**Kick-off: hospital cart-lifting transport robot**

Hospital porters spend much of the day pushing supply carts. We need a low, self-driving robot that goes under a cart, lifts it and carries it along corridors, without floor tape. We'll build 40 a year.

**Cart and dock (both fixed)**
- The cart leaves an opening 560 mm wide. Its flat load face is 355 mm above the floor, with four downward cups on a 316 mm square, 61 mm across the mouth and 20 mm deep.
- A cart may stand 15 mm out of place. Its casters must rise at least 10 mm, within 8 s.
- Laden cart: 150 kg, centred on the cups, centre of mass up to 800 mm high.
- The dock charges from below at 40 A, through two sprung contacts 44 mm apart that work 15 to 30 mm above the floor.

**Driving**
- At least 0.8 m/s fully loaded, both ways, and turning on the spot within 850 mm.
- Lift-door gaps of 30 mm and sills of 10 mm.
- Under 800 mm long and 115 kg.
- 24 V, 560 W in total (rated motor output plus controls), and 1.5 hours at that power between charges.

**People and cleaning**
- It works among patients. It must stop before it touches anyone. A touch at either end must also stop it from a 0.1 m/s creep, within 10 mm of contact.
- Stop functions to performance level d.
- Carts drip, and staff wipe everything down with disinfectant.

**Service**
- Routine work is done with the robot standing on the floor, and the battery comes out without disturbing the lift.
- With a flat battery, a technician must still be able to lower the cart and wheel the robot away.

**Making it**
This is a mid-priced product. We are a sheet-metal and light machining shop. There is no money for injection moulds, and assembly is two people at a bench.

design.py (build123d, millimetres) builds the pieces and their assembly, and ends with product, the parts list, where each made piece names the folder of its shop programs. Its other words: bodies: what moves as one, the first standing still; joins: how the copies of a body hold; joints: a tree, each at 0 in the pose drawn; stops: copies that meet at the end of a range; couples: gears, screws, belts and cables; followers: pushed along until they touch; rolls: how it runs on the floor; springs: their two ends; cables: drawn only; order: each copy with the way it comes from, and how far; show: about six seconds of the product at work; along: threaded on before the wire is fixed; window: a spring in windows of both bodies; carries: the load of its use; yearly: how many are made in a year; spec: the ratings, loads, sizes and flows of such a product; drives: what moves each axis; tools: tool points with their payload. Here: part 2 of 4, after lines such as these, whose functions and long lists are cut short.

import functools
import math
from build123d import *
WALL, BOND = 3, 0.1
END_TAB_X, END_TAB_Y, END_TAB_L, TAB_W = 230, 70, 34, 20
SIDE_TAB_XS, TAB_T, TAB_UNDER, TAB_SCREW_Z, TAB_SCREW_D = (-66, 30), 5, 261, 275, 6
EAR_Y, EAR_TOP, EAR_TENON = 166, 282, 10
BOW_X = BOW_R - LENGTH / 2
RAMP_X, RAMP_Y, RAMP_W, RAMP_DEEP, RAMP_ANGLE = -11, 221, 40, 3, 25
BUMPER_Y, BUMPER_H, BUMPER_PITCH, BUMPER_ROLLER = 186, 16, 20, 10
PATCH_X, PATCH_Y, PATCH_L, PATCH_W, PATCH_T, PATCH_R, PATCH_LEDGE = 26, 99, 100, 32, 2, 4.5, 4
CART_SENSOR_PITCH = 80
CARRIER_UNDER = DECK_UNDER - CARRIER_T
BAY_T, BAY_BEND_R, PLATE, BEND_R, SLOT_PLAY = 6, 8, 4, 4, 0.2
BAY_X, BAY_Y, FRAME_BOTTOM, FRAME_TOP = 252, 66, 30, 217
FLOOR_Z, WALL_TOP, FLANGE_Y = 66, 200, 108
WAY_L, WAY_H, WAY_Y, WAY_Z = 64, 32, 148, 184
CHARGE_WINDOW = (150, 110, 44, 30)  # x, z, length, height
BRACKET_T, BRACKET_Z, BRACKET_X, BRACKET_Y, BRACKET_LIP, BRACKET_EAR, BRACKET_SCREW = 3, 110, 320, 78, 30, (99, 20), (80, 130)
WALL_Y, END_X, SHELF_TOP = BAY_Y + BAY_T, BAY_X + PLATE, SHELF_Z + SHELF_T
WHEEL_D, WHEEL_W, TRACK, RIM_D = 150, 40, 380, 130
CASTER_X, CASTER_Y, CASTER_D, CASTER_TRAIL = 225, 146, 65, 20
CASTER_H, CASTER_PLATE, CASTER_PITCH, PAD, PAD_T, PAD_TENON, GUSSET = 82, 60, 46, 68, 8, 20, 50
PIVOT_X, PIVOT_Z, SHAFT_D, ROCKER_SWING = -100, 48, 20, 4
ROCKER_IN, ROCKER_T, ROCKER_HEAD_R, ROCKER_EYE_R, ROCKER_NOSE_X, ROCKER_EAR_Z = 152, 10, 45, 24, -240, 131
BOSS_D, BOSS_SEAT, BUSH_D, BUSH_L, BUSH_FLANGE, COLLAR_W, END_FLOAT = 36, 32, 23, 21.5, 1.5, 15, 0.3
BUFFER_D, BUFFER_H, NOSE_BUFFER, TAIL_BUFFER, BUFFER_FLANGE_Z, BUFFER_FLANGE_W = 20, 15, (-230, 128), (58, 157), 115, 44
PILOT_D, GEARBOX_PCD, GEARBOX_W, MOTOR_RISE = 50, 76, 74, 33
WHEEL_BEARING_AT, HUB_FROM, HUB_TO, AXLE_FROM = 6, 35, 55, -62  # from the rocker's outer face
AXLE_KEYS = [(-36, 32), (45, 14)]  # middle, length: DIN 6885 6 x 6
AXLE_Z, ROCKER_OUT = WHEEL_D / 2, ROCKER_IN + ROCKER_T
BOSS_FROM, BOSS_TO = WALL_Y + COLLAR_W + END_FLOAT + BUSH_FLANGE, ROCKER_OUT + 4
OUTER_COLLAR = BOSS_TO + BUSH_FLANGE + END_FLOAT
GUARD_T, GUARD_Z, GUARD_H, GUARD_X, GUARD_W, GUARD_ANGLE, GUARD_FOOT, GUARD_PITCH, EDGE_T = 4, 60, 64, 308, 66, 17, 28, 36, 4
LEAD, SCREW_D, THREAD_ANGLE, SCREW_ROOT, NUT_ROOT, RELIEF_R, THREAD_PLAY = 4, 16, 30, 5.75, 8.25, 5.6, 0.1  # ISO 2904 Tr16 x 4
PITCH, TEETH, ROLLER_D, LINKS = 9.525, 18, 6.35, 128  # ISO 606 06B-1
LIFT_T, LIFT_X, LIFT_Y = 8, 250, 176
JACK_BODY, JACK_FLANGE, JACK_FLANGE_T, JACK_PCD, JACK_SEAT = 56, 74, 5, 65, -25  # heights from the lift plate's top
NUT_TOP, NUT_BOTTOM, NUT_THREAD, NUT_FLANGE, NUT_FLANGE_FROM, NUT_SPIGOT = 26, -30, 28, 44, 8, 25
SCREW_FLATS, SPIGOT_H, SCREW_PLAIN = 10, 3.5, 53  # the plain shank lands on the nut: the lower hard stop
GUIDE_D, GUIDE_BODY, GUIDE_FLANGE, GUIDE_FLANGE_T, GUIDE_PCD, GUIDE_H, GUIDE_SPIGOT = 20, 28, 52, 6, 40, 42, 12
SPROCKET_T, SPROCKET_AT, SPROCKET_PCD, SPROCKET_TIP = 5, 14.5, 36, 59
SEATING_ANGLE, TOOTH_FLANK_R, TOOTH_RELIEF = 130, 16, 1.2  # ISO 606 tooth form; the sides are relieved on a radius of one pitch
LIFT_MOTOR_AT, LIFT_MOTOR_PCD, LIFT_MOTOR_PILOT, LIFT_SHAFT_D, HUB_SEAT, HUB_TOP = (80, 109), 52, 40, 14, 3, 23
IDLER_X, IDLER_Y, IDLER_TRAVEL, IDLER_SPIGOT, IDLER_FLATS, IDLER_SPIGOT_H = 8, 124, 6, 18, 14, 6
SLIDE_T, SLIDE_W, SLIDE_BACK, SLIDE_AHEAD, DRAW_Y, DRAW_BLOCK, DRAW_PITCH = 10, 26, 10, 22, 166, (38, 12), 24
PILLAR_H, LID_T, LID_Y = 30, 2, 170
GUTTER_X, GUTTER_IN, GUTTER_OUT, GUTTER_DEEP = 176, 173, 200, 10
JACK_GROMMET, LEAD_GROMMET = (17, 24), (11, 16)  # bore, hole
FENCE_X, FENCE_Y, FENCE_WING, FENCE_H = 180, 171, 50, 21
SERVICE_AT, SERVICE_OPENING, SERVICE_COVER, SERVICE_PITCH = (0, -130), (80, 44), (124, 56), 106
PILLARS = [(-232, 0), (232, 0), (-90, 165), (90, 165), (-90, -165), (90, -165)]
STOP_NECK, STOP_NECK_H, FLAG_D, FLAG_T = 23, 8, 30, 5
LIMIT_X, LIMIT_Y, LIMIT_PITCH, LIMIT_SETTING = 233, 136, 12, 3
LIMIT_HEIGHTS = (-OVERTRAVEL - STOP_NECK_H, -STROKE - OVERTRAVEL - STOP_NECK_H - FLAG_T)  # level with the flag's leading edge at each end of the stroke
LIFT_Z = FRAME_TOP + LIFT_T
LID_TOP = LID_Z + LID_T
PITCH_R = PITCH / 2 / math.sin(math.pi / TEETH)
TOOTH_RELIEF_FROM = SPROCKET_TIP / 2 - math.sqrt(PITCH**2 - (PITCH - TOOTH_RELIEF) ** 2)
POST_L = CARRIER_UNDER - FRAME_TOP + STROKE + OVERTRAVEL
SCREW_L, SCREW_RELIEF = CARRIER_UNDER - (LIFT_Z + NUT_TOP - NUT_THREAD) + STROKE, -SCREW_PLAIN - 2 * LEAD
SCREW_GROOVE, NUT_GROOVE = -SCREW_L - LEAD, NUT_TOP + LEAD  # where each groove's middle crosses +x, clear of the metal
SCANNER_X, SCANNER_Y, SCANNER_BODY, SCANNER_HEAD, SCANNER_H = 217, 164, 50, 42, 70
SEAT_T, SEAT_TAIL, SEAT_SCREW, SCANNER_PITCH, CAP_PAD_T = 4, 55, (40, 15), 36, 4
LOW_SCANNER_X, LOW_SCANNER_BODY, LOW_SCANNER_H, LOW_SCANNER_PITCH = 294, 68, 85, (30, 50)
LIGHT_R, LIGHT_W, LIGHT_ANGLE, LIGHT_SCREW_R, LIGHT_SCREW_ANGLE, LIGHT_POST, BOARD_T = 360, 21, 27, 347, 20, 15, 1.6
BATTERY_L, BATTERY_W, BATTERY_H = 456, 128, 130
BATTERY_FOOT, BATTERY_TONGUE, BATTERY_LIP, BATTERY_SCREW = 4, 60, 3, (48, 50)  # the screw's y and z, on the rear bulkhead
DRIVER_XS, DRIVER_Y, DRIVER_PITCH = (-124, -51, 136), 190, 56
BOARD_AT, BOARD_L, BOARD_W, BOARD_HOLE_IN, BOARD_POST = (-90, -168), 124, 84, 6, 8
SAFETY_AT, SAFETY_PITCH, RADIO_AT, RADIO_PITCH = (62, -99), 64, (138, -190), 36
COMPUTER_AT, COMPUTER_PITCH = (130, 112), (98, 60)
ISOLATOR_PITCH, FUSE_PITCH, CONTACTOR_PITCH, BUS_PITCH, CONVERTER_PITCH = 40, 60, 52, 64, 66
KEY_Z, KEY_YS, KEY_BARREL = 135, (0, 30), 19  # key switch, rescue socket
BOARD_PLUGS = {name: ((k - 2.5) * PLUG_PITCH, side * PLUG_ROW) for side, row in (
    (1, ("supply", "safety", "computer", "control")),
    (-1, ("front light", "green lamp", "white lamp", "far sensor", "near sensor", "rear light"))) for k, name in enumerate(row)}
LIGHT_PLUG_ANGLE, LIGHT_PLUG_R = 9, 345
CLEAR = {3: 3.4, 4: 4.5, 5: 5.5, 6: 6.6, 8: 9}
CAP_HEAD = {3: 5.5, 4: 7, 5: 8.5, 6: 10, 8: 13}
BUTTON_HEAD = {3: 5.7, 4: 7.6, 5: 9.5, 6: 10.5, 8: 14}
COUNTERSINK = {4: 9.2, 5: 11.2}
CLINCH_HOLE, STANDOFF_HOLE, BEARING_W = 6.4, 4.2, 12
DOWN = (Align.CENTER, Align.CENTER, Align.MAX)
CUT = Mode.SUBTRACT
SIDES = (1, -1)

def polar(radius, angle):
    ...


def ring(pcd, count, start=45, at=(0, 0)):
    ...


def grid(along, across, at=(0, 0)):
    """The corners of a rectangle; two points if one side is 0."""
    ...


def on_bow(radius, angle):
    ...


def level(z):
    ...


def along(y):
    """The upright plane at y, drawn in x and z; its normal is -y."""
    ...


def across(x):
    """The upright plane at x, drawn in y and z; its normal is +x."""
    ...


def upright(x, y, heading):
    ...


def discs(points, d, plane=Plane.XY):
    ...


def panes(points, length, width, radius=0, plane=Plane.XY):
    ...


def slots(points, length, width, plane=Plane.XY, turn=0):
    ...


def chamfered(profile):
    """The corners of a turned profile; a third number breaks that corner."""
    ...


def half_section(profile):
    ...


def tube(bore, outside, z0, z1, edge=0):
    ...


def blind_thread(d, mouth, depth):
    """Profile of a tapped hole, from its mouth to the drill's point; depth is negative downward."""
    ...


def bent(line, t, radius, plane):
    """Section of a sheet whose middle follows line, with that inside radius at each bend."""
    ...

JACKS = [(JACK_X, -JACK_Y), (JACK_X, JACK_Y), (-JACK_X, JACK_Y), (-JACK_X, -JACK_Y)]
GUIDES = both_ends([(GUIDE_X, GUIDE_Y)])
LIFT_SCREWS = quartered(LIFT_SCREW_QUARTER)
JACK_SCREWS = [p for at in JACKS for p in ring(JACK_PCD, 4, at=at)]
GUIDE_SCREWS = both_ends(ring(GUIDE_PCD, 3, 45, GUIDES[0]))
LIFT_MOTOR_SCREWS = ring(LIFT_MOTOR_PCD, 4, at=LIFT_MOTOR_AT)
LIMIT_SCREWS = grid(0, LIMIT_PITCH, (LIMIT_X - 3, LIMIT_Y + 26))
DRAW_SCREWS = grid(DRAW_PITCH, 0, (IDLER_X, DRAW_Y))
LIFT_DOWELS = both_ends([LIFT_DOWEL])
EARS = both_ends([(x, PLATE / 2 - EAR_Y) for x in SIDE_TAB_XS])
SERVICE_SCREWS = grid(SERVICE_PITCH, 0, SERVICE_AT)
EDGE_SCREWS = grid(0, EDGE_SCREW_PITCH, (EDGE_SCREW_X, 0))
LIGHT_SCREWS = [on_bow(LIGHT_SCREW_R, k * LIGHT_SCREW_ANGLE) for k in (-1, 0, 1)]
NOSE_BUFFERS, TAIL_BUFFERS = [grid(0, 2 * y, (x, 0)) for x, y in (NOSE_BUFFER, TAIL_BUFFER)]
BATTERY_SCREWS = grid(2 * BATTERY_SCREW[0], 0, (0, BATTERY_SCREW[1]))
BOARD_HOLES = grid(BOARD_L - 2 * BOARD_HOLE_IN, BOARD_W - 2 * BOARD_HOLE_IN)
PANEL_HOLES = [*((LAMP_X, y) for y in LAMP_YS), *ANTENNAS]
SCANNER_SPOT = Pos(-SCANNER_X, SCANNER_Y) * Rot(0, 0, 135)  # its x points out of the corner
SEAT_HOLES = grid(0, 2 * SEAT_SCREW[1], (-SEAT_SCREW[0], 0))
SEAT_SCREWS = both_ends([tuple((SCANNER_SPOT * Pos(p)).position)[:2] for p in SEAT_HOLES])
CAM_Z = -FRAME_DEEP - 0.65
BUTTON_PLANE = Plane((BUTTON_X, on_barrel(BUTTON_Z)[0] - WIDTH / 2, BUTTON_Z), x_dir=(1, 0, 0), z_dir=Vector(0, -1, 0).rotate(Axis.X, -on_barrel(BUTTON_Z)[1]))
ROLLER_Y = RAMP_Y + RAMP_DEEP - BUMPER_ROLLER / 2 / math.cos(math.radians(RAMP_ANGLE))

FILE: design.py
# ---------------------------------------------------------------- running gear


def make_rocker_plate():
    """Drawn about the wheel's axis, in the robot's x and z."""
    pivot, pad = (PIVOT_X, PIVOT_Z - AXLE_Z), CASTER_H + PAD_T - AXLE_Z
    ear, head, eye = ROCKER_EAR_Z - AXLE_Z, ROCKER_HEAD_R, ROCKER_EYE_R
    with BuildPart() as plate:
        with BuildSketch() as outline:
            Polygon((ROCKER_NOSE_X, pad), (-170, pad), (PIVOT_X - eye, pivot[1] - eye), (PIVOT_X + eye, pivot[1] - eye), (-head, -head), (head - 6, -head),
                    (TAIL_BUFFER[0] + 14, ear - 30), (TAIL_BUFFER[0] + 14, ear), (head - 15, ear), (0, head), (-170, head), (ROCKER_NOSE_X, pad + 18), align=None)
            fillet([v for v in outline.vertices() if v.X > ROCKER_NOSE_X + 1], 8)
            add(panes([(-CASTER_X, pad)], PAD_TENON, 2 * (PAD_T - 1)))
        extrude(amount=ROCKER_T)
        for points, d in (([(0, 0)], PILOT_D), ([pivot], BOSS_SEAT + 0.3), (ring(GEARBOX_PCD, 4), CLEAR[6])):
            extrude(discs(points, d), amount=ROCKER_T, mode=CUT)
    return plate.part


K5 = 0.005  # on the radius of a bearing's seat
WHEEL_JOURNAL, NUT_JOURNAL = SHAFT_D / 2 + K5, 12.5 + K5
BOSS_L = BOSS_TO - BOSS_FROM
BOSS_PROFILE = [(BUSH_D / 2, 0, 0.5), (BOSS_D / 2, 0, 0.5), (BOSS_D / 2, ROCKER_IN - BOSS_FROM), (BOSS_SEAT / 2, ROCKER_IN - BOSS_FROM), (BOSS_SEAT / 2, BOSS_L, 0.5), (BUSH_D / 2, BOSS_L, 0.5)]
CROSS_SHAFT_END = OUTER_COLLAR + COLLAR_W + 2
CROSS_SHAFT_PROFILE = tube(0, SHAFT_D - 0.04, -CROSS_SHAFT_END, CROSS_SHAFT_END, 1)
WHEEL_SEAT = WHEEL_BEARING_AT + 2 * BEARING_W
WHEEL_HOUSING_PROFILE = [(21, -5, 0.5), (PILOT_D / 2 - 0.02, -5, 0.5), (PILOT_D / 2 - 0.02, 0), (45, 0, 0.5), (45, 6, 0.5), (26, 6), (26, WHEEL_SEAT + 3, 1), (18.5, WHEEL_SEAT + 3),
                         (18.5, WHEEL_SEAT), (21, WHEEL_SEAT), (21, WHEEL_BEARING_AT), (22.25, WHEEL_BEARING_AT), (22.25, WHEEL_BEARING_AT - 1.85), (21, WHEEL_BEARING_AT - 1.85)]  # 6004, DIN 472 42
AXLE_PROFILE = [(0, AXLE_FROM), (9.98, AXLE_FROM, 1), (9.98, -2), (13, -2, 0.5), (13, WHEEL_BEARING_AT, 0.3), (WHEEL_JOURNAL, WHEEL_BEARING_AT), (WHEEL_JOURNAL, WHEEL_SEAT),
                (9.98, WHEEL_SEAT + 1), (9.98, HUB_TO - 1, 1), *blind_thread(8, HUB_TO - 1, -18)]
TYRE_FROM = (TRACK - WHEEL_W) / 2 - ROCKER_OUT
HUB_PROFILE = [(10, HUB_FROM, 0.5), (RIM_D / 2 - 7, HUB_FROM), (RIM_D / 2 - 7, TYRE_FROM, 0.5), (RIM_D / 2, TYRE_FROM, 1), (RIM_D / 2, TYRE_FROM + WHEEL_W, 1), (22, TYRE_FROM + WHEEL_W),
               (20, HUB_TO), (10, HUB_TO, 0.5)]
SPACER_PROFILE = tube(20.2, 26, WHEEL_SEAT, HUB_FROM, 0.3)


def make_pivot_boss():
    with BuildPart() as boss:
        revolve(half_section(BOSS_PROFILE), Axis.Z)
    return boss.part


def make_cross_shaft():
    with BuildPart() as shaft:
        revolve(half_section(CROSS_SHAFT_PROFILE), Axis.Z)
    return shaft.part


def make_wheel_housing():
    with BuildPart() as housing:
        revolve(half_section(WHEEL_HOUSING_PROFILE), Axis.Z)
        extrude(discs(ring(GEARBOX_PCD, 4), CLEAR[6]), amount=6, mode=CUT)
    return housing.part


def make_wheel_axle():
    with BuildPart() as axle:
        revolve(half_section(AXLE_PROFILE), Axis.Z)
        for z, length in AXLE_KEYS:
            extrude(slots([(0, z)], length, 6, across(6.5), 90), amount=6, mode=CUT)
    return axle.part


def make_wheel_hub():
    with BuildPart() as hub:
        revolve(half_section(HUB_PROFILE), Axis.Z)
        extrude(panes([(6.4, 0)], 12.8, 6, plane=level(HUB_FROM)), amount=HUB_TO - HUB_FROM, mode=CUT)  # DIN 6885 keyway
    return hub.part


def make_wheel_spacer():
    with BuildPart() as spacer:
        revolve(half_section(SPACER_PROFILE), Axis.Z)
    return spacer.part


# ---------------------------------------------------------------- lift


def make_lift_plate():
    with BuildPart() as plate:
        extrude(panes([(0, 0)], 2 * LIFT_X, 2 * LIFT_Y, 20), amount=-LIFT_T)
        extrude(panes([(IDLER_X, IDLER_Y)], IDLER_FLATS + 0.3, 2 * IDLER_TRAVEL + IDLER_SPIGOT, 2), amount=-LIFT_T, mode=CUT)
        for points, d in ((JACKS, JACK_BODY), (GUIDES, GUIDE_BODY), ([LIFT_MOTOR_AT], LIFT_MOTOR_PILOT), (LIFT_SCREWS, CLEAR[6]), (LIFT_MOTOR_SCREWS, CLEAR[5]),
                          (JACK_SCREWS + GUIDE_SCREWS + LIMIT_SCREWS + DRAW_SCREWS, 4), (PILLARS + SEAT_SCREWS, 5), (TAIL_BUFFERS, 6), (LIFT_DOWELS, 6 + SLOT_PLAY)):
            extrude(discs(points, d), amount=-LIFT_T, mode=CUT)
    return plate.part


JACK_CLIP = JACK_SEAT + 2 * BEARING_W
JACK_HOUSING_PROFILE = [(21, JACK_SEAT - 4), (JACK_BODY / 2 - 0.03, JACK_SEAT - 4, 1), (JACK_BODY / 2 - 0.03, 0), (JACK_FLANGE / 2, 0, 0.3), (JACK_FLANGE / 2, JACK_FLANGE_T, 0.3), (23.5, JACK_FLANGE_T, 0.5),
                        (23.5, JACK_CLIP + 1.85), (24.75, JACK_CLIP + 1.85), (24.75, JACK_CLIP), (23.5, JACK_CLIP), (23.5, JACK_SEAT), (21, JACK_SEAT)]  # 6005, DIN 472 47
NUT_PROFILE = [(9, NUT_BOTTOM, 0.3), (NUT_JOURNAL, NUT_BOTTOM, 0.5), (NUT_JOURNAL, JACK_SEAT - 1.3), (11.95, JACK_SEAT - 1.3), (11.95, JACK_SEAT), (NUT_JOURNAL, JACK_SEAT),
               (NUT_JOURNAL, JACK_CLIP), (15.5, JACK_CLIP, 0.3), (15.5, NUT_FLANGE_FROM),
               (NUT_FLANGE / 2, NUT_FLANGE_FROM, 0.3), (NUT_FLANGE / 2, SPROCKET_AT, 0.3), (NUT_SPIGOT / 2 - 0.03, SPROCKET_AT), (NUT_SPIGOT / 2 - 0.03, NUT_TOP, 0.5),
               ((SCREW_D - LEAD) / 2, NUT_TOP), ((SCREW_D - LEAD) / 2, NUT_TOP - NUT_THREAD), (9, NUT_TOP - NUT_THREAD)]  # DIN 471 25
JACK_SCREW_PROFILE = [(0, -SCREW_L), (SCREW_D / 2, -SCREW_L, 2.5), (SCREW_D / 2, SCREW_RELIEF), (RELIEF_R, SCREW_RELIEF), (RELIEF_R, -SCREW_PLAIN), (SCREW_D / 2, -SCREW_PLAIN),
                      (SCREW_D / 2, SPIGOT_H, 0.5), *blind_thread(6, SPIGOT_H, -14)]
MOTOR_HUB_PROFILE = [(LIFT_SHAFT_D / 2, HUB_SEAT, 0.5), (14, HUB_SEAT, 0.5), (14, NUT_FLANGE_FROM), (NUT_FLANGE / 2, NUT_FLANGE_FROM, 0.3), (NUT_FLANGE / 2, SPROCKET_AT, 0.3),
                     (NUT_SPIGOT / 2 - 0.03, SPROCKET_AT), (NUT_SPIGOT / 2 - 0.03, HUB_TOP, 0.5), (LIFT_SHAFT_D / 2, HUB_TOP, 0.5)]
GUIDE_BUSH_PROFILE = [(GUIDE_D / 2, -LIFT_T, 0.5), (GUIDE_BODY / 2 - 0.03, -LIFT_T, 0.5), (GUIDE_BODY / 2 - 0.03, 0), (GUIDE_FLANGE / 2, 0, 0.3), (GUIDE_FLANGE / 2, GUIDE_FLANGE_T, 0.3),
                      (GUIDE_BODY / 2, GUIDE_FLANGE_T), (GUIDE_BODY / 2, GUIDE_H, 0.5), (GUIDE_D / 2, GUIDE_H, 0.5)]
POST_R = GUIDE_D / 2 - 0.03  # one diameter all along: no shoulder comes down on the bush
GUIDE_POST_PROFILE = [*blind_thread(8, -POST_L, 18)[::-1], (POST_R, -POST_L, 1), (POST_R, 0, 0.5),
                      (GUIDE_SPIGOT / 2, 0), (GUIDE_SPIGOT / 2, SPIGOT_H, 0.5), *blind_thread(6, SPIGOT_H, -14)]
STOP_COLLAR_PROFILE = [(CLEAR[8] / 2, 0), (STOP_NECK / 2, 0, 0.3), (STOP_NECK / 2, STOP_NECK_H), (FLAG_D / 2, STOP_NECK_H, 0.3), (FLAG_D / 2, STOP_NECK_H + FLAG_T, 0.3), (CLEAR[8] / 2, STOP_NECK_H + FLAG_T)]


def make_jack_housing():
    with BuildPart() as housing:
        revolve(half_section(JACK_HOUSING_PROFILE), Axis.Z)
        extrude(discs(ring(JACK_PCD, 4), CLEAR[4]), amount=JACK_FLANGE_T, mode=CUT)
    return housing.part


def groove_width(root):
    """Of a trapezoidal thread at its root."""
    return LEAD / 2 + THREAD_PLAY - 2 * abs(root - (SCREW_D - LEAD / 2) / 2) * math.tan(math.radians(THREAD_ANGLE / 2))


def thread_turn(root, mouth):
    """One turn of the groove, rising right-handed from z = 0 on +x."""
    narrow = groove_width(root) / 2
    wide = narrow + abs(mouth - root) * math.tan(math.radians(THREAD_ANGLE / 2))
    with BuildPart() as turn:
        with BuildLine() as path:
            Helix(LEAD, LEAD, root)
        sweep(half_section([(root, -narrow), (mouth, -wide), (mouth, wide), (root, narrow)]), path.line, is_frenet=True)
    return turn.part


def make_jack_nut():
    groove = thread_turn(NUT_ROOT, (SCREW_D - LEAD) / 2 - 0.2)
    with BuildPart() as nut:
        revolve(half_section(NUT_PROFILE), Axis.Z)
        for k in range(1, NUT_THREAD // LEAD + 3):
            add(Pos(0, 0, NUT_GROOVE - k * LEAD) * groove, mode=CUT)
        extrude(discs(ring(SPROCKET_PCD, 4), 4, level(NUT_FLANGE_FROM)), amount=SPROCKET_AT - NUT_FLANGE_FROM, mode=CUT)
    return nut.part


def make_jack_screw():
    groove = thread_turn(SCREW_ROOT, SCREW_D / 2 + 0.2)
    with BuildPart() as screw:
        revolve(half_section(JACK_SCREW_PROFILE), Axis.Z)
        for z in range(SCREW_GROOVE, SCREW_RELIEF + LEAD // 2, LEAD):
            add(Pos(0, 0, z) * groove, mode=CUT)
        extrude(panes(grid(0, SCREW_FLATS + SCREW_D), 2 * SCREW_D, SCREW_D), amount=SPIGOT_H, mode=CUT)
    return screw.part


def make_motor_hub():
    with BuildPart() as hub:
        revolve(half_section(MOTOR_HUB_PROFILE), Axis.Z)
        extrude(discs(ring(SPROCKET_PCD, 4), 4, level(NUT_FLANGE_FROM)), amount=SPROCKET_AT - NUT_FLANGE_FROM, mode=CUT)
        extrude(panes([(4.65, 0)], 9.3, 5), amount=HUB_TOP, mode=CUT)  # DIN 6885 keyway
    return hub.part


def make_guide_bush():
    with BuildPart() as bush:
        revolve(half_section(GUIDE_BUSH_PROFILE), Axis.Z)
        extrude(discs(ring(GUIDE_PCD, 3), CLEAR[4]), amount=GUIDE_FLANGE_T, mode=CUT)
    return bush.part


def make_guide_post():
    with BuildPart() as post:
        revolve(half_section(GUIDE_POST_PROFILE), Axis.Z)
    return post.part


def make_stop_collar():
    """Its neck is the upper hard stop, its rim the flag for the limit sensors."""
    with BuildPart() as collar:
        revolve(half_section(STOP_COLLAR_PROFILE), Axis.Z)
    return collar.part


def sprocket_teeth():
    """A seat for each roller, and flanks that run on from it; one seat lies on +x."""
    seat, step = ROLLER_D / 2 + 0.1, 360 / TEETH
    flank, tip = TOOTH_FLANK_R, SPROCKET_TIP / 2
    foot, centre = [Vector(PITCH_R, 0) + Vector(polar(reach, 180 - SEATING_ANGLE / 2)) for reach in (seat, seat + flank)]
    land = math.degrees(math.atan2(centre.Y, centre.X) - math.acos((tip**2 + centre.length**2 - flank**2) / (2 * tip * centre.length)))
    with BuildSketch() as wheel:
        with BuildLine():
            for k in range(TEETH):
                a, b, c, d, e, f = [p.rotate(Axis.Z, k * step) for p in (Vector(foot.X, -foot.Y), Vector(PITCH_R - seat, 0), foot, Vector(polar(tip, land)), Vector(polar(tip, step - land)),
                                                                        Vector(foot.X, -foot.Y).rotate(Axis.Z, step))]
                ThreePointArc(a, b, c)
                RadiusArc(c, d, -flank)
                RadiusArc(d, e, -tip)
                RadiusArc(e, f, -flank)
        make_face()
    return wheel.sketch


def sprocket_blank():
    """Its slots are a tooth long: a nut can be clamped at any angle to the chain, which is how the deck is levelled."""
    with BuildPart() as blank:
        extrude(sprocket_teeth(), amount=SPROCKET_T)
        extrude(discs([(0, 0)], NUT_SPIGOT), amount=SPROCKET_T, mode=CUT)
        with BuildSketch():
            with PolarLocations(0, 4, 45):
                SlotArc(Edge.make_circle(SPROCKET_PCD / 2, start_angle=-180 / TEETH, end_angle=180 / TEETH), CLEAR[4])
        extrude(amount=SPROCKET_T, mode=CUT)
    return blank.part


def make_sprocket():
    """The relief on both sides leads the chain's plates onto the teeth."""
    with BuildPart() as sprocket:
        add(sprocket_blank())
        for face, way in ((0, 1), (SPROCKET_T, -1)):
            with BuildSketch(Plane.XZ):
                with Locations((TOOTH_RELIEF_FROM + PITCH / 2, face)):
                    Rectangle(PITCH, SPROCKET_T)
                with Locations((TOOTH_RELIEF_FROM, face + way * PITCH)):
                    Circle(PITCH, mode=CUT)
            revolve(axis=Axis.Z, mode=CUT)
    return sprocket.part


def make_idler_slide():
    """Under the lift plate, on the idler's screw; the draw screw pulls it outward."""
    with BuildPart() as slide:
        extrude(panes([(0, (SLIDE_AHEAD - SLIDE_BACK) / 2)], SLIDE_W, SLIDE_AHEAD + SLIDE_BACK, 3), amount=-SLIDE_T)
        extrude(discs([(0, 0)], CLEAR[8]), amount=-SLIDE_T, mode=CUT)
        extrude(discs([(0, -SLIDE_T / 2)], 5, along(SLIDE_AHEAD)), amount=SLIDE_AHEAD, mode=CUT)
    return slide.part


def make_draw_block():
    with BuildPart() as block:
        extrude(panes([(0, 0)], *DRAW_BLOCK, 2), amount=-SLIDE_T)
        extrude(discs(grid(DRAW_PITCH, 0), CLEAR[4]), amount=-SLIDE_T, mode=CUT)
        extrude(discs([(0, -SLIDE_T / 2)], CLEAR[5], along(0)), amount=DRAW_BLOCK[1], both=True, mode=CUT)
    return block.part


def make_limit_bracket():
    with BuildPart() as bracket:
        extrude(bent([(LIMIT_Y + 37, -1), (LIMIT_Y + 1, -1), (LIMIT_Y + 1, LIMIT_HEIGHTS[1] - 8)], 2, 2, across(LIMIT_X - 17)), amount=25)
        extrude(discs(LIMIT_SCREWS, CLEAR[4]), amount=-2, mode=CUT)
        extrude(slots([p for z in LIMIT_HEIGHTS for p in grid(10, 0, (LIMIT_X - 5, z - 0.5))], CLEAR[3] + LIMIT_SETTING, CLEAR[3], along(LIMIT_Y), 90), amount=-2, mode=CUT)
    return bracket.part


def make_lid():
    middle, floor = LID_T / 2, LID_T / 2 - GUTTER_DEEP
    with BuildPart() as lid:
        extrude(panes([(0, 0)], 2 * LIFT_X, 2 * LID_Y, 20), amount=LID_T)
        for s in SIDES:  # gutters under the deck's edges lead spills past the ends of the shelves
            line = [(LID_Y - LID_T, middle), (GUTTER_IN, middle), (GUTTER_IN + GUTTER_DEEP, floor), (GUTTER_OUT, floor), (GUTTER_OUT, middle)]
            extrude(bent([(s * y, z) for y, z in line], LID_T, LID_T, across(0)), amount=GUTTER_X, both=True)
        for a in (0, 180):
            extrude(Rot(0, 0, a) * SCANNER_SPOT * panes([(0, 0)], 2 * SEAT_TAIL + 6, SCANNER_BODY + 8, 4), amount=LID_T, mode=CUT)
        extrude(panes([SERVICE_AT], *SERVICE_OPENING, 6), amount=LID_T, mode=CUT)  # to oil the chain and to reach its clip link
        extrude(panes(EARS, EAR_TENON + SLOT_PLAY, PLATE + SLOT_PLAY), amount=LID_T, mode=CUT)
        for points, d in ((JACKS, JACK_GROMMET[1]), ([(0, 0)], LEAD_GROMMET[1]), (GUIDES, GUIDE_BODY + 3), (PILLARS, CLEAR[5]), (SERVICE_SCREWS, CLINCH_HOLE), (PANEL_HOLES, 12.2)):
            extrude(discs(points, d), amount=LID_T, mode=CUT)
    return lid.part


def make_lid_ear():
    """Welded upright into the lid, so that a side panel's screws are reached from the side, under the deck."""
    height = EAR_TOP - LID_TOP
    with BuildPart() as ear:
        with BuildSketch(along(0)) as outline:
            Rectangle(TAB_W, height, align=(Align.CENTER, Align.MIN))
            fillet(outline.vertices().group_by(Axis.Y)[-1], 5)
            Rectangle(EAR_TENON, 2 * LID_T)
            add(discs([(0, TAB_SCREW_Z - LID_TOP)], 5), mode=CUT)
        extrude(amount=PLATE / 2, both=True)
    return ear.part


def make_chain_guard():
    """Two of these hang under the lid, and fence the chain in all round."""
    half = [(FENCE_X, FENCE_Y - FENCE_WING), (FENCE_X - FENCE_WING, FENCE_Y), (LID_T / 2, FENCE_Y)]
    with BuildPart() as guard:
        extrude(bent([(x, -y) for x, y in half[::-1]] + half, LID_T, LID_T, Plane.XY), amount=-FENCE_H)
    return guard.part


def make_chain_cover():
    with BuildPart() as cover:
        extrude(panes([(0, 0)], *SERVICE_COVER, 6), amount=LID_T)
        extrude(discs(grid(SERVICE_PITCH, 0), CLEAR[5]), amount=LID_T, mode=CUT)
    return cover.part


def make_scanner_seat():
    with BuildPart() as seat:
        extrude(panes([((SCANNER_BODY / 2 - SEAT_TAIL) / 2, 0)], SCANNER_BODY / 2 + SEAT_TAIL, SCANNER_BODY, 4), amount=SEAT_T)
        extrude(discs(SEAT_HOLES, CLEAR[5]), amount=SEAT_T, mode=CUT)
        with Locations(Rot(180, 0, 0)), Locations(*grid(SCANNER_PITCH, 0)):
            CounterSinkHole(CLEAR[4] / 2, COUNTERSINK[4] / 2, counter_sink_angle=90)
    return seat.part


# ---------------------------------------------------------------- boards


def make_power_board():
    with BuildPart() as board:
        extrude(panes([(0, 0)], BOARD_L, BOARD_W), amount=BOARD_T)
        extrude(discs(BOARD_HOLES, 3.2), amount=BOARD_T, mode=CUT)
    return board.part


def make_light_board():
    with BuildPart() as board:
        revolve(panes([(LIGHT_R - LIGHT_W / 2, BOARD_T / 2)], LIGHT_W, BOARD_T, plane=upright(BOW_X, 0, 180 - LIGHT_ANGLE)), Axis((BOW_X, 0, 0), (0, 0, 1)), 2 * LIGHT_ANGLE)
        extrude(discs(LIGHT_SCREWS, 3.2), amount=BOARD_T, mode=CUT)
    return board.part


# ---------------------------------------------------------------- bought parts


@functools.cache
def make_screw(kind, d, length):
    """ISO 4762 cap, ISO 7380 button or ISO 10642 countersunk head."""
    r, cap, dome = d / 2, CAP_HEAD[d] / 2, BUTTON_HEAD[d] / 2
    head, key = {"ISO4762": ([(r, 0), (cap, 0), (cap, d, 0.1 * d), (0, d)], 0.8 * d),
                 "ISO7380": ([(r, 0), (dome, 0), (dome, 0.08 * d), (0.78 * dome, 0.33 * d), (0.42 * dome, 0.55 * d), (0, 0.55 * d)], 0.6 * d),
                 "ISO10642": ([(r, -0.62 * d), (1.12 * d, 0), (0, 0)], 0.6 * d)}[kind]
    with BuildPart() as screw:
        revolve(half_section([(0, -length), (r, -length, min(0.12 * d, 0.6)), *head]), Axis.Z)
        with BuildSketch(level(head[-1][1])):
            RegularPolygon(key / 2, 6, major_radius=False)
        extrude(amount=-0.4 * d, mode=CUT)
    return screw.part


def make_hex_screw(d, flats, head, length):
    with BuildPart() as screw:
        revolve(half_section([(0, -length), (d / 2, -length, 0.6), (d / 2, 0), (0, 0)]), Axis.Z)
        with BuildSketch():
            RegularPolygon(flats / 2, 6, major_radius=False)
        extrude(amount=head)
    return screw.part


def make_shoulder_screw(d, shoulder, thread):
    """With a low head and an M5 end; it stands on its shoulder."""
    top = shoulder + 3
    with BuildPart() as screw:
        revolve(half_section([(0, -thread), (2.5, -thread, 0.5), (2.5, 0), (d / 2, 0), (d / 2, shoulder), (0.8 * d, shoulder), (0.8 * d, top, 0.6), (0, top)]), Axis.Z)
        with BuildSketch(level(top)):
            RegularPolygon(1.5, 6, major_radius=False)
        extrude(amount=-2, mode=CUT)
    return screw.part


@functools.cache
def make_ring(bore, outside, height):
    """Washers, standoffs and bearing rings."""
    with BuildPart() as washer:
        revolve(half_section(tube(bore, outside, 0, height)), Axis.Z)
    return washer.part


@functools.cache
def make_nut(d, flats, height):
    with BuildPart() as nut:
        with BuildSketch():
            RegularPolygon(flats / 2, 6, major_radius=False)
            Circle(d / 2, mode=CUT)
        extrude(amount=height)
    return nut.part


def make_clinch_nut():
    with BuildPart() as nut:
        revolve(half_section([(2.5, -0.9), (CLINCH_HOLE / 2, -0.9), (CLINCH_HOLE / 2, 0), (4.35, 0), (4.35, 2), (2.5, 2)]), Axis.Z)
    return nut.part


def make_circlip(bore, outside, t):
    with BuildPart() as clip:
        revolve(half_section(tube(bore, outside, 0, t)), Axis.Z, 335)
    return clip.part


def make_pillar(d, flats, height, stud):
    with BuildPart() as pillar:
        with BuildSketch():
            RegularPolygon(flats / 2, 6, major_radius=False)
        extrude(amount=height)
        Cylinder(d / 2, stud, align=DOWN)
        extrude(discs([(0, 0)], d, level(height)), amount=-2.5 * d, mode=CUT)
    return pillar.part


def make_key(width, length):
    with BuildPart() as key:
        extrude(slots([(0, 0)], length, width, across(0), 90), amount=width)
    return key.part


def make_pin(d, length, edge):
    with BuildPart() as pin:
        revolve(half_section(tube(0, d, 0, length, edge)), Axis.Z)
    return pin.part


def make_cable_lug():
    with BuildPart() as lug:
        extrude(slots([(-3, 0)], 16, 10), amount=1)
        extrude(discs([(0, 3)], 6, across(-8)), amount=-12)
        extrude(discs([(0, 0)], 5.3), amount=1, mode=CUT)
    return lug.part


def make_pivot_bush():
    tight = BUSH_D / 2 + 0.025  # ISO 3547, for an H7 bore
    with BuildPart() as bush:
        revolve(half_section([(SHAFT_D / 2, -BUSH_FLANGE), (15, -BUSH_FLANGE), (15, 0), (tight, 0), (tight, BUSH_L - BUSH_FLANGE, 0.4), (SHAFT_D / 2, BUSH_L - BUSH_FLANGE)]), Axis.Z)
    return bush.part


def make_collar():
    with BuildPart() as collar:  # its screw across the slit is left out
        revolve(half_section(tube(SHAFT_D - 0.04, 40, 0, COLLAR_W, 0.5)), Axis.Z)
        extrude(panes([(15, 0)], 14, 1.5), amount=COLLAR_W, mode=CUT)
    return collar.part


def make_buffer():
    with BuildPart() as buffer:
        revolve(half_section([(0, -BUFFER_H), (BUFFER_D / 2, -BUFFER_H, 1), (BUFFER_D / 2, 0), (3, 0), (3, 10, 0.5), (0, 10)]), Axis.Z)
    return buffer.part


def make_grommet(bore, hole):
    with BuildPart() as grommet:
        r = hole / 2
        revolve(half_section([(bore / 2, -1.5), (r + 1.5, -1.5), (r + 1.5, 0), (r, 0), (r, LID_T), (r + 3, LID_T), (r + 3, LID_T + 1.5), (bore / 2, LID_T + 3)]), Axis.Z)
    return grommet.part


def make_flat_grommet(bore, hole, t, lip):
    with BuildPart() as grommet:
        r = hole / 2
        revolve(half_section([(bore / 2, -lip), (r + lip, -lip), (r + lip, 0), (r, 0), (r, t), (r + lip, t), (r + lip, t + lip), (bore / 2, t + lip)]), Axis.Z)
    return grommet.part


def make_wiper():
    foot, r, stretch = LID_TOP - LIFT_Z, GUIDE_BODY / 2, 0.4
    with BuildPart() as wiper:
        revolve(half_section([(r - stretch, foot), (r + 3, foot), (r + 3, GUIDE_H + 3, 2), (GUIDE_D / 2, GUIDE_H + 3), (GUIDE_D / 2, GUIDE_H), (r - stretch, GUIDE_H)]), Axis.Z)
    return wiper.part


def make_edge_trim(t):
    with BuildPart() as trim:
        extrude(panes([(0, 0)], WAY_L, WAY_H, 8), amount=t)
        for z, way in ((0, -1), (t, 1)):
            extrude(panes([(0, 0)], WAY_L + 3, WAY_H + 3, 9.5, level(z)), amount=way * 1.2)
        extrude(panes([(0, 0)], WAY_L - 3, WAY_H - 3, 6.5), amount=2 * PLATE, both=True, mode=CUT)
    return trim.part


def make_edge_strip(t, length):
    with BuildPart() as strip:
        extrude(panes([(-2.25, t / 2)], 7.5, t + 3, 1, along(0)), amount=length / 2, both=True)
        extrude(panes([(-5, t / 2)], 10, t, plane=along(0)), amount=length / 2, both=True, mode=CUT)
    return strip.part


def make_tyre():
    with BuildPart() as tyre:
        revolve(half_section(tube(RIM_D + BOND, WHEEL_D, TYRE_FROM, TYRE_FROM + WHEEL_W)), Axis.Z)
        fillet([e for e in tyre.edges().filter_by(GeomType.CIRCLE) if e.radius > RIM_D / 2 + 1], 3)
    return tyre.part


def make_caster_plate():
    with BuildPart() as plate:
        extrude(panes([(0, 0)], CASTER_PLATE, CASTER_PLATE, 6), amount=-3)
        extrude(discs(grid(CASTER_PITCH, CASTER_PITCH), CLEAR[6]), amount=-3, mode=CUT)
        revolve(half_section([(0, -16.5), (9, -16.5), (9, -14.1), (6, -14.1), (6, -9), (21, -9), (21, -3), (0, -3)]), Axis.Z)
    return plate.part


def make_caster_fork():
    axle = (-CASTER_TRAIL, CASTER_D / 2 - CASTER_H)
    with BuildPart() as fork:
        revolve(half_section(tube(12.1, 44, -14, -9.05, 1)), Axis.Z)
        for s in SIDES:
            with BuildSketch(along(s * 11.5)):
                Polygon((-15, -13), (axle[0] - 8, axle[1]), (axle[0] + 6, axle[1] - 5), (15, -20), (15, -13), align=None)
                with Locations(axle):
                    Circle(9)
            extrude(amount=-s * 2.5)
            with BuildSketch(along(s * 14)):
                with Locations(axle):
                    RegularPolygon(5, 6, major_radius=False)
            extrude(amount=-s * 3.4)
        extrude(discs([axle], 8, along(0)), amount=11.5, both=True)
    return fork.part


def make_caster_wheel():
    with BuildPart() as wheel:
        revolve(half_section([(4.04, -11.4), (8, -11.4), (8, -10), (CASTER_D / 2, -10, 2), (CASTER_D / 2, 10, 2), (8, 10), (8, 11.4), (4.04, 11.4)]), Axis.Z)
    return wheel.part


# Sockets of the bought units: where each lead leaves, in the unit's own coordinates, and which way
X, Y, Z = Vector(1, 0, 0), Vector(0, 1, 0), Vector(0, 0, 1)
SOCKETS = {
    "Wheel motor": {"power": ((-90, 0, MOTOR_RISE + 42), Z), "encoder": ((-186, 0, MOTOR_RISE), -X), "release": ((-144, 0, MOTOR_RISE + 35), Z)},
    "Lift motor": {"power": ((35, 0, -90), X), "encoder": ((27, 0, -143), X)},
    "Battery": {"plus": ((-BATTERY_L / 2 - 8, 16, WAY_Z - FLOOR_Z), -X), "minus": ((-BATTERY_L / 2 - 8, -16, WAY_Z - FLOOR_Z), -X), "data": ((-BATTERY_L / 2 - 8, 0, WAY_Z - FLOOR_Z), -X),
                "charge plus": ((CHARGE_WINDOW[0] - 9, BATTERY_W / 2 + 1, CHARGE_WINDOW[1] - FLOOR_Z), Y), "charge minus": ((CHARGE_WINDOW[0] + 9, BATTERY_W / 2 + 1, CHARGE_WINDOW[1] - FLOOR_Z), Y)},
    "Motor driver": {"motor": ((-22, 42, 11), Y), "supply": ((6, 42, 11), Y), "upper limit": ((-34, 4, 11), -X), "lower limit": ((-34, -12, 11), -X),
                     **{name: ((x, y, 26), Z) for name, (x, y) in zip(("bus out", "safety", "bus in", "encoder"), grid(13, 13, (-8.5, -2.5)))}},
    "Computer": {name: ((26 * k, y, 50), Z) for y, row in ((13, ("supply", "drives", "safety")), (-13, ("battery", "control", "radio"))) for k, name in enumerate(row, -1)},

    "Safety controller": {"coil": ((-56, -8, 8), -X), "mirror": ((-56, -8, 36), -X),
                          **{name: ((x, -23, z), -Y) for z, row in ((35, ("left drive", "right drive", "front corner", "far button", "far bumper", "lift drive")),
                                                                    (22, ("key", "front scanner", "front cap", "rear corner", "rear cap", "rear scanner")),
                                                                    (9, ("supply", "front edges", "near bumper", "near button", "rear edges", "computer")))
                             for x, name in zip((-45, -32, -19, 19, 32, 45), row)}},
    "Radio": {name: ((14 * k, -4, 20), Z) for k, name in enumerate(("aerial", "second aerial", "data"), -1)},
    "Isolator": {"in": ((-29, -21, 13), -X), "out": ((-31, 10, 32), -X), "control": ((31, 0, 22), X)},
    "Main fuse": {"in": ((-10, 0, 22), Z), "out": ((27, 0, 13), X)},
    "Contactor": {"in": ((25, 12, 32), X), "out": ((-25, 10, 17), -X), "coil": ((25, 10, 13), X), "mirror": ((25, -3, 13), X)},
    "Bus block": {"minus": ((3, -14, 14), -Y), "rescue": ((19, -14, 14), -Y), "release": ((-12, -14, 14), -Y), "control in": ((19, 0, 26), Z), "control": ((6, 0, 26), Z),
                  **{name: ((x, 14, 17), Y) for name, x in (("left", -20), ("lift", -7), ("right", 7), ("plus", 20))}},
    "Converter": {"in": ((-16, 23, 16), Y), "out": ((0, 23, 16), Y)},
    "Key switch": {name: ((x, y, -26), -Z) for name, (x, y) in zip(("left brake", "safety", "right brake", "supply"), grid(8, 8))},
    "Rescue socket": {"lead": ((0, 0, -22), -Z)},
    "Bumper switch": {"lead": ((0, 24, BUMPER_H / 2), Y)},
    "Cap pad": {"lead": ((-SCANNER_HEAD / 2 - 3, 0, CAP_PAD_T / 2), -X)},
    "Corner scanner": {"lead": ((0, -SCANNER_BODY / 2 - 3, 8), -Y)},
    "Low scanner": {"lead": ((0, LOW_SCANNER_BODY / 2 + 4, -14), Y)},
    "Cart sensor": {"lead": ((0, -18, -6), -Y)},
    "Stop switch": {"lead": ((-11, 0, -23), -X)},
    "Limit sensor": {"lead": ((2, 12, 0), Y)},
    "Panel part": {"lead": ((0, 0, -14), -Z)},
    "Sensing edge": {f"{hand} {end}": ((x, s * (GUARD_H / 2 - 2), EDGE_T / 2), Y * s) for hand, s in (("right", -1), ("left", 1)) for end, x in (("in", 12), ("out", -12))},
    "Cable lug": {"lead": ((-20, 0, 3), -X)},
    "Power board": {name: ((x, y, BOARD_T), Z) for name, (x, y) in BOARD_PLUGS.items()},
    "Light board": {"lead": ((*on_bow(LIGHT_PLUG_R, LIGHT_PLUG_ANGLE), BOARD_T), Z)},
}


def sockets(unit, d=9, deep=9):
    """The keyed round sockets of a unit, standing out of its case."""
    with BuildPart() as bosses:
        for at, way in SOCKETS[unit].values():
            with Locations(Plane(at, z_dir=way)):
                Cylinder(d / 2, deep, align=DOWN)
    return bosses.part


def make_wheel_motor():
    """Hypoid gearhead, brushless motor, brake and encoder; either face can be the mounting face."""
    half = GEARBOX_W / 2
    with BuildPart() as unit:
        extrude(panes([(0, 15)], 84, 112, 12, along(0)), amount=half, both=True)
        extrude(discs([(0, 0)], PILOT_D - 0.04, along(0)), amount=half + 3, both=True)
        extrude(panes([(0, MOTOR_RISE)], 72, 72, 8, across(-40)), amount=-14)
        for d, x in ((70, -130), (62, -158), (44, -181)):
            extrude(discs([(0, MOTOR_RISE)], d, across(-50)), amount=x + 50)
        add(sockets("Wheel motor", 12, 12))
        extrude(discs([(0, 0)], 32.1, along(0)), amount=half + 3, both=True, mode=CUT)
        extrude(discs([(0, 0)], 70.1, along(0)), amount=8.05, both=True, mode=CUT)
        for s in SIDES:
            extrude(discs(ring(GEARBOX_PCD, 4), 6, along(s * half)), amount=s * 14, mode=CUT)
    return unit.part


def make_wheel_motor_output():
    with BuildPart() as sleeve:
        extrude(discs([(0, 0)], 32, along(0)), amount=GEARBOX_W / 2 + 3, both=True)
        extrude(discs([(0, 0)], 70, along(0)), amount=8, both=True)  # its crown wheel
        extrude(discs([(0, 0)], SHAFT_D, along(0)), amount=GEARBOX_W, both=True, mode=CUT)
        extrude(panes([(6.4, 0)], 12.8, 6, plane=along(0)), amount=GEARBOX_W, both=True, mode=CUT)
    return sleeve.part


def make_lift_motor():
    """Planetary gearhead, brushless motor, brake and encoder, hanging from its flange."""
    with BuildPart() as unit:
        revolve(half_section([(0, -152), (22, -152, 2), (22, -134), (27, -134, 1), (27, -112), (29, -112, 1), (29, -56), (30, -56), (30, 0), (LIFT_MOTOR_PILOT / 2 - 0.02, 0),
                              (LIFT_MOTOR_PILOT / 2 - 0.02, 3, 0.5), (8.55, 3), (8.55, -20), (0, -20)]), Axis.Z)
        add(sockets("Lift motor", 11))
        extrude(discs(ring(LIFT_MOTOR_PCD, 4), 5), amount=-10, mode=CUT)
    return unit.part


def make_lift_motor_shaft():
    with BuildPart() as shaft:
        r = LIFT_SHAFT_D / 2 - 0.01
        revolve(half_section([(0, -LIFT_T - 19.9), (8.5, -LIFT_T - 19.9), (8.5, HUB_SEAT), (r, HUB_SEAT), (r, HUB_TOP - 0.5, 0.5),
                              (2.5, HUB_TOP - 0.5), (2.5, HUB_TOP - 13), (0, HUB_TOP - 13)]), Axis.Z)
        extrude(slots([(0, (HUB_SEAT + HUB_TOP) / 2)], 14, 5, across(4), 90), amount=5, mode=CUT)
    return shaft.part


def make_idler_pin():
    """The flats on its spigot run in the lift plate's slot, and keep it from turning."""
    with BuildPart() as pin:
        low, high, foot = SPROCKET_AT - 2.05, SPROCKET_AT + SPROCKET_T + 2.05, -IDLER_SPIGOT_H
        revolve(half_section([(4, foot), (IDLER_SPIGOT / 2, foot, 0.5), (IDLER_SPIGOT / 2, 0), (12, 0), (12, low), (7, low), (7, high), (9, high), (9, high + 2), (0, high + 2), (0, 12), (4, 12)]), Axis.Z)
        extrude(panes(grid(IDLER_FLATS + IDLER_SPIGOT, 0), IDLER_SPIGOT, IDLER_SPIGOT), amount=foot, mode=CUT)
    return pin.part


def make_idler():
    with BuildPart() as idler:
        extrude(sprocket_teeth(), amount=SPROCKET_T)
        extrude(discs([(0, 0)], 36, level(-2)), amount=SPROCKET_T + 4)
        extrude(discs([(0, 0)], 14.06), amount=2 * SPROCKET_T, both=True, mode=CUT)
    return idler.part


def chain_run(idler_y):
    """For each wheel in turn: its centre, its hand (1 inside the loop, -1 outside), the chain's heading onto it, the wrap, and the straight that follows."""
    wheels = [(JACKS[0], 1), (JACKS[1], 1), (LIFT_MOTOR_AT, -1), ((IDLER_X, idler_y), 1), (JACKS[2], 1), (JACKS[3], 1)]
    legs = []
    for (a, s), (b, t) in zip(wheels, wheels[1:] + wheels[:1]):
        span, cross = math.dist(a, b), (s - t) * PITCH_R
        legs.append((math.degrees(math.atan2(b[1] - a[1], b[0] - a[0]) + math.asin(cross / span)), math.sqrt(span**2 - cross**2)))
    return [(at, s, legs[k - 1][0], s * (legs[k][0] - legs[k - 1][0]) % 360, legs[k][1]) for k, (at, s) in enumerate(wheels)]


@functools.cache
def taut_chain():
    """The idler is pushed along its slot until the chain's links are used up. Gives the run, each wheel's angle and the rollers."""
    low, high, step = IDLER_Y - IDLER_TRAVEL, IDLER_Y + IDLER_TRAVEL, 360 / TEETH
    for _ in range(40):
        run = chain_run(middle := (low + high) / 2)
        low, high = (middle, high) if sum(wrap / step + straight / PITCH for *_, wrap, straight in run) < LINKS else (low, middle)
    rollers, angles, ahead = [], [], 0.5
    for at, s, heading, wrap, straight in run:
        angles.append(heading - s * 90 + s * ahead * step)
        while ahead < wrap / step:
            rollers.append(Vector(at) + Vector(polar(PITCH_R, heading - s * 90 + s * ahead * step)))
            ahead += 1
        ahead -= wrap / step
        while ahead < straight / PITCH - 1e-6:
            rollers.append(Vector(at) + Vector(polar(PITCH_R, heading + s * (wrap - 90))) + Vector(polar(ahead * PITCH, heading + s * wrap)))
            ahead += 1
        ahead -= straight / PITCH
    return run, angles, [(p.X, p.Y) for p in rollers]


def chain_loop(out):
    """What the chain's pitch line encloses, grown by out."""
    run, arcs = taut_chain()[0], []
    for at, s, heading, wrap, _ in run:
        arcs.append([Vector(at) + Vector(polar(PITCH_R + s * out, heading + s * (part * wrap - 90))) for part in (0, 0.5, 1)])
    with BuildSketch() as loop:
        with BuildLine():
            for arc, following in zip(arcs, arcs[1:] + arcs[:1]):
                ThreePointArc(*arc)
                Line(arc[2], following[0])
        make_face()
    return loop.sketch


def make_chain():
    inner, plates = 2.86, 2.4
    with BuildPart() as chain:  # each row of link plates is drawn as one band
        for s in SIDES:
            extrude(level(s * inner) * chain_loop(4.1), amount=s * plates)
            extrude(level(s * inner) * chain_loop(-4.1), amount=s * plates, mode=CUT)
        extrude(discs(taut_chain()[2], ROLLER_D, level(-inner)), amount=2 * inner)
    return chain.part


def make_battery():
    """A pack on a sliding foot, with a tongue in front and a lip for two screws behind."""
    lip = BATTERY_SCREW[1] - 8 - FLOOR_Z
    with BuildPart() as battery:
        extrude(panes([(0, 0)], BATTERY_L, BATTERY_W, 6), amount=BATTERY_H)
        chamfer(battery.edges().group_by(Axis.Z)[-1], 2)
        chamfer(battery.edges().group_by(Axis.Z)[0], 5)
        with BuildSketch(along(0)):
            Polygon((-BATTERY_L / 2 + 10, 0), (END_X, 0), (END_X, lip), (END_X + BATTERY_LIP, lip), (END_X + BATTERY_LIP, BATTERY_FOOT), (-BATTERY_L / 2 + 10, BATTERY_FOOT), align=None)
        extrude(amount=BATTERY_W / 2 - 5, both=True)
        with BuildSketch(along(0)):
            Polygon(*chamfered([(0, 0), (0, BATTERY_FOOT), (-END_X - 2, BATTERY_FOOT, 1.5), (-END_X - 2, 0, 0.5)]), align=None)
        extrude(amount=BATTERY_TONGUE / 2, both=True)
        with Locations(*grid(0, BATTERY_TONGUE, (-END_X - 2, 0))):  # lead-in to the slot
            Box(4, 4, 3 * BATTERY_FOOT, rotation=(0, 0, 45), mode=CUT)
        extrude(panes([(0, BATTERY_H / 2)], 90, 30, 8, across(BATTERY_L / 2)), amount=-18, mode=CUT)
        extrude(panes(grid(BATTERY_L / 2, 0), 30, 90, 8, level(BATTERY_H)), amount=-18, mode=CUT)  # hand grips
        add(sockets("Battery", 12))
        extrude(discs([(y, z - FLOOR_Z) for y, z in BATTERY_SCREWS], CLEAR[4], across(END_X)), amount=BATTERY_LIP, mode=CUT)
    return battery.part


def cased(unit, length, width, height, taps):
    """A case that is screwed on from below."""
    with BuildPart() as case:
        extrude(panes([(0, 0)], length, width, 3), amount=height)
        chamfer(case.edges().group_by(Axis.Z)[-1], 1)
        add(sockets(unit))
        extrude(discs(taps, 4), amount=8, mode=CUT)
    return case.part


def make_motor_driver():
    with BuildPart() as driver:
        add(cased("Motor driver", 60, 76, 22, grid(0, DRIVER_PITCH)))
        extrude(panes([(x, -26) for x in range(-24, 25, 8)], 2, 18, plane=level(22)), amount=6)
    return driver.part


def make_safety_controller():
    return cased("Safety controller", 104, 38, 43, grid(SAFETY_PITCH, 0))


def make_radio():
    return cased("Radio", 52, 62, 16, grid(0, RADIO_PITCH))


def make_bumper_switch():
    with BuildPart() as switch:
        add(cased("Bumper switch", 30, 40, BUMPER_H, grid(BUMPER_PITCH, 0)))
        extrude(discs([(0, BUMPER_H / 2)], 8.1, along(0)), amount=20, mode=CUT)
        extrude(discs([(0, BUMPER_H / 2)], 11, along(-10)), amount=-2 - RAMP_DEEP, mode=CUT)
    return switch.part


def make_bumper_plunger():
    roller = BUMPER_Y - ROLLER_Y
    with BuildPart() as plunger:  # its roller is drawn in one with it
        extrude(discs([(0, BUMPER_H / 2)], 8, along(roller)), amount=roller + 8)
        extrude(discs([(0, BUMPER_H / 2)], 10.8, along(-10)), amount=-2)
        extrude(discs([(0, roller)], BUMPER_ROLLER, level(BUMPER_H / 2)), amount=2.5, both=True)
    return plunger.part


def flanged(unit, flange, case, holes):
    """A case on a flange 3 thick, screwed on from the front."""
    with BuildPart() as body:
        extrude(panes([(0, 0)], *flange, 3), amount=3)
        extrude(panes([(0, 0)], *case[:2], 4), amount=case[2])
        add(sockets(unit))
        extrude(discs(holes, CLEAR[4]), amount=3, mode=CUT)
        extrude(discs(holes, 9, level(3)), amount=case[2], mode=CUT)
    return body.part


def make_computer():
    with BuildPart() as computer:
        add(flanged("Computer", (110, 80), (84, 80, 46), grid(*COMPUTER_PITCH)))
        extrude(panes([(x, s * 40) for x in range(-32, 33, 8) for s in SIDES], 4, 12, plane=level(6)), amount=40, mode=CUT)
    return computer.part


def make_isolator():
    with BuildPart() as switch:
        add(flanged("Isolator", (52, 52), (52, 52, 38), ring(ISOLATOR_PITCH * math.sqrt(2), 2, 135)))
        extrude(discs([(0, 0)], 34, level(38)), amount=4)
        extrude(slots([(0, 0)], 34, 9, level(42), 90), amount=12)
    return switch.part


def make_main_fuse():
    return flanged("Main fuse", (72, 20), (48, 20, 18), grid(FUSE_PITCH, 0))


def make_contactor():
    return flanged("Contactor", (42, 62), (42, 38, 44), grid(0, CONTACTOR_PITCH))


def make_bus_block():
    return flanged("Bus block", (76, 20), (54, 20, 22), grid(BUS_PITCH, 0))


def make_converter():
    return flanged("Converter", (78, 38), (56, 38, 24), grid(CONVERTER_PITCH, 0))


def make_corner_scanner():
    base, r = 44, SCANNER_HEAD / 2
    with BuildPart() as scanner:
        extrude(panes([(0, 0)], SCANNER_BODY, SCANNER_BODY, 5), amount=base)
        chamfer(scanner.edges().group_by(Axis.Z)[-1], 3.5)
        revolve(half_section([(0, base), (r, base), (r - 0.5, SCANNER_H - 4), (r + 0.5, SCANNER_H - 4), (r + 0.5, SCANNER_H, 1), (0, SCANNER_H)]), Axis.Z)
        add(sockets("Corner scanner"))
        extrude(discs(grid(SCANNER_PITCH, 0), 4), amount=8, mode=CUT)
    return scanner.part


def make_cap_pad():
    with BuildPart() as pad:
        revolve(half_section(tube(0, SCANNER_HEAD + 1, 0, CAP_PAD_T, 0.8)), Axis.Z)
        add(sockets("Cap pad", 3.6, 6))
    return pad.part


def make_low_scanner():
    base, low = 46, -LOW_SCANNER_H
    with BuildPart() as scanner:
        extrude(panes([(0, 0)], LOW_SCANNER_BODY, LOW_SCANNER_BODY, 8), amount=-base)
        revolve(half_section([(0, low), (31, low, 1.5), (31, low + 5), (26, low + 5), (31, -base), (0, -base)]), Axis.Z)
        add(sockets("Low scanner"))
        extrude(discs(grid(*LOW_SCANNER_PITCH), 4), amount=-8, mode=CUT)
    return scanner.part


def make_cart_sensor():
    with BuildPart() as sensor:
        extrude(panes([(0, 0)], CART_SENSOR_PITCH + 14, 28, 3), amount=-4)
        extrude(panes([(0, 0)], 66, 28, 3), amount=-12)
        add(sockets("Cart sensor", 7, 6))
        extrude(discs(grid(CART_SENSOR_PITCH, 0), CLEAR[4]), amount=-4, mode=CUT)
    return sensor.part


def make_limit_sensor():
    with BuildPart() as sensor:
        extrude(panes([(-6, 0)], 30, 12, 1.5, along(0)), amount=-12)
        extrude(discs(grid(10, 0), 3, along(0)), amount=-7, mode=CUT)
    return sensor.part


def make_sensing_edge():
    with BuildPart() as edge:
        extrude(panes([(0, 0)], GUARD_W - 6, GUARD_H - 4, 3), amount=EDGE_T)
        fillet(edge.edges().group_by(Axis.Z)[-1], 1.5)
        extrude(discs(EDGE_SCREWS, CLEAR[3]), amount=EDGE_T, mode=CUT)
    return edge.part


def panel_part(head):
    """An M12 x 1 barrel 14 long under a head of that profile."""
    with BuildPart() as part:
        revolve(half_section([(0, -14), (6, -14, 0.5), (6, 0), *head]), Axis.Z)
    return part.part


def make_lamp():
    return panel_part([(8, 0), (8, 12, 1.5), (0, 12)])


def make_key_switch():
    with BuildPart() as switch:
        revolve(half_section([(0, -26), (KEY_BARREL / 2, -26, 0.5), (KEY_BARREL / 2, 0), (11.5, 0), (11.5, 4, 1.5), (0, 4)]), Axis.Z)
        extrude(panes([(0, 0)], 1.6, 7, plane=level(4)), amount=-12, mode=CUT)
    return switch.part


def make_rescue_socket():
    with BuildPart() as socket:
        revolve(half_section([(0, -22), (KEY_BARREL / 2, -22, 0.5), (KEY_BARREL / 2, 0), (11.5, 0), (11.5, 4, 1.5), (7, 4), (7, -6), (0, -6)]), Axis.Z)
        extrude(discs(grid(7, 0), 3, level(-6)), amount=-8, mode=CUT)
    return socket.part


def make_aerial():
    return panel_part([(11, 0), (10, 32, 2), (0, 32)])


def make_second_aerial():
    return panel_part([(9, 0), (9, 4, 1), (6.5, 4), (6.5, 30, 1), (0, 30)])


def make_stop_switch():
    with BuildPart() as switch:
        revolve(half_section([(0, -30), (11, -30, 1), (11, 0), (15.5, 0), (15.5, 4, 1), (0, 4)]), Axis.Z)
        add(sockets("Stop switch", 7, 1.5), mode=CUT)
    return switch.part


def make_stop_button():
    with BuildPart() as button:
        with BuildSketch(Plane.XZ):
            with BuildLine():
                Polyline((0, 18), (0, 4), (7, 4), (7, 8.5), (14.5, 8.5), (14.5, 14))
                RadiusArc((14.5, 14), (0, 18), -28.3)
            make_face()
        revolve(axis=Axis.Z)
        extrude(discs([(0, 0)], 9, level(17.2)), amount=1, mode=CUT)  # the barrel and keyway of its release lock
        extrude(panes([(0, 0)], 1.2, 6, plane=level(18)), amount=-8, mode=CUT)
    return button.part


def make_latch_body():
    with BuildPart() as body:
        revolve(half_section([(4.05, CAM_Z + 0.05), (6, CAM_Z + 0.05), (6, 0), (9, 0), (9, 2, 1), (5.55, 2), (5.55, 0), (4.05, 0)]), Axis.Z)
    return body.part


def make_latch_plug():
    with BuildPart() as plug:
        revolve(half_section([(0, CAM_Z), (4, CAM_Z), (4, 0.05), (5.5, 0.05), (5.5, 2), (0, 2)]), Axis.Z)
        extrude(panes([(0, 0)], 5, 5, plane=level(CAM_Z)), amount=-1.8)
        revolve(half_section(tube(6, 8.4, 0.5, 2)), Axis.Z, mode=CUT)  # the ring-shaped keyway, and the notch that keeps the key in
        extrude(panes([(0, 4.5)], 1.6, 2.4, plane=level(2)), amount=-1.5, mode=CUT)
        extrude(discs([(0, 0)], 3, level(CAM_Z - 1.8)), amount=7, mode=CUT)
    return plug.part


# ---------------------------------------------------------------- where things stand

FLIP = Rot(180, 0, 0)
ENDS = [Rot(0, 0, 0), Rot(0, 0, 180)]  # front, rear; also left side panel, right side panel
TOWARD = {1: Rot(-90, 0, 0), -1: Rot(90, 0, 0)}  # z along +y or -y
WHEELS = [Pos(0, s * ROCKER_OUT, AXLE_Z) * TOWARD[s] for s in SIDES]  # right, left
BATTERY, LIFT_GEAR = Pos(0, 0, FLOOR_Z), Pos(*LIFT_MOTOR_AT, FRAME_TOP)
LIMITS = [Pos(LIMIT_X - 5, LIMIT_Y + 2, FRAME_TOP + z) for z in LIMIT_HEIGHTS]
PANEL = [Pos(*at, LID_TOP) for at in PANEL_HOLES]  # green lamp, white lamp, both aerials
LIGHTS = [end * Pos(0, 0, FRAME_TOP + LIGHT_POST) for end in ENDS]
WHEEL_MOTORS = [Pos(0, s * (ROCKER_IN - GEARBOX_W / 2), AXLE_Z) for s in SIDES]
PIVOTS = [Pos(PIVOT_X, 0, PIVOT_Z) * TOWARD[s] for s in SIDES]
CASTERS = [Pos(x, s * CASTER_Y, CASTER_H) for x in (-CASTER_X, CASTER_X) for s in SIDES]
CASTER_AXLE = Pos(-CASTER_TRAIL, 0, CASTER_D / 2 - CASTER_H)
CHAIN_RUN, CHAIN_ANGLES, _ = taut_chain()
SPINDLES = [Pos(*wheel[0], LIFT_Z) * Rot(0, 0, math.remainder(angle, 360 / TEETH)) for wheel, angle in zip(CHAIN_RUN, CHAIN_ANGLES)]
NUTS, LIFT_DRIVE, IDLER = [SPINDLES[k] for k in (0, 1, 4, 5)], SPINDLES[2], SPINDLES[3]
FRONT_FACE = Plane((-END_X, 0, 0), x_dir=-Y, z_dir=-X).location
COMPUTER = Pos(COMPUTER_AT[0], -WALL_Y, COMPUTER_AT[1]) * TOWARD[-1]
BUTTONS = [end * BUTTON_PLANE.location for end in ENDS]
SCANNERS = [end * Pos(0, 0, LIFT_Z + SEAT_T) * SCANNER_SPOT for end in ENDS]
LOW_SCANNERS = [end * Pos(-LOW_SCANNER_X, 0, BRACKET_Z) for end in ENDS]
GUARDS = [end * Pos(0, 0, GUARD_Z) * Rot(turn, 0, 0) for end in ENDS for turn in (0, 180)]
CART_SENSORS = [end * Pos(PATCH_X, PATCH_Y, CARRIER_UNDER) for end in ENDS]
DRIVERS = [Pos(x, DRIVER_Y, SHELF_TOP) * Rot(0, 0, 180) for x in DRIVER_XS]  # left wheel, right wheel, lift
SAFETY, RADIO = Pos(*SAFETY_AT, SHELF_TOP), Pos(*RADIO_AT, SHELF_TOP)
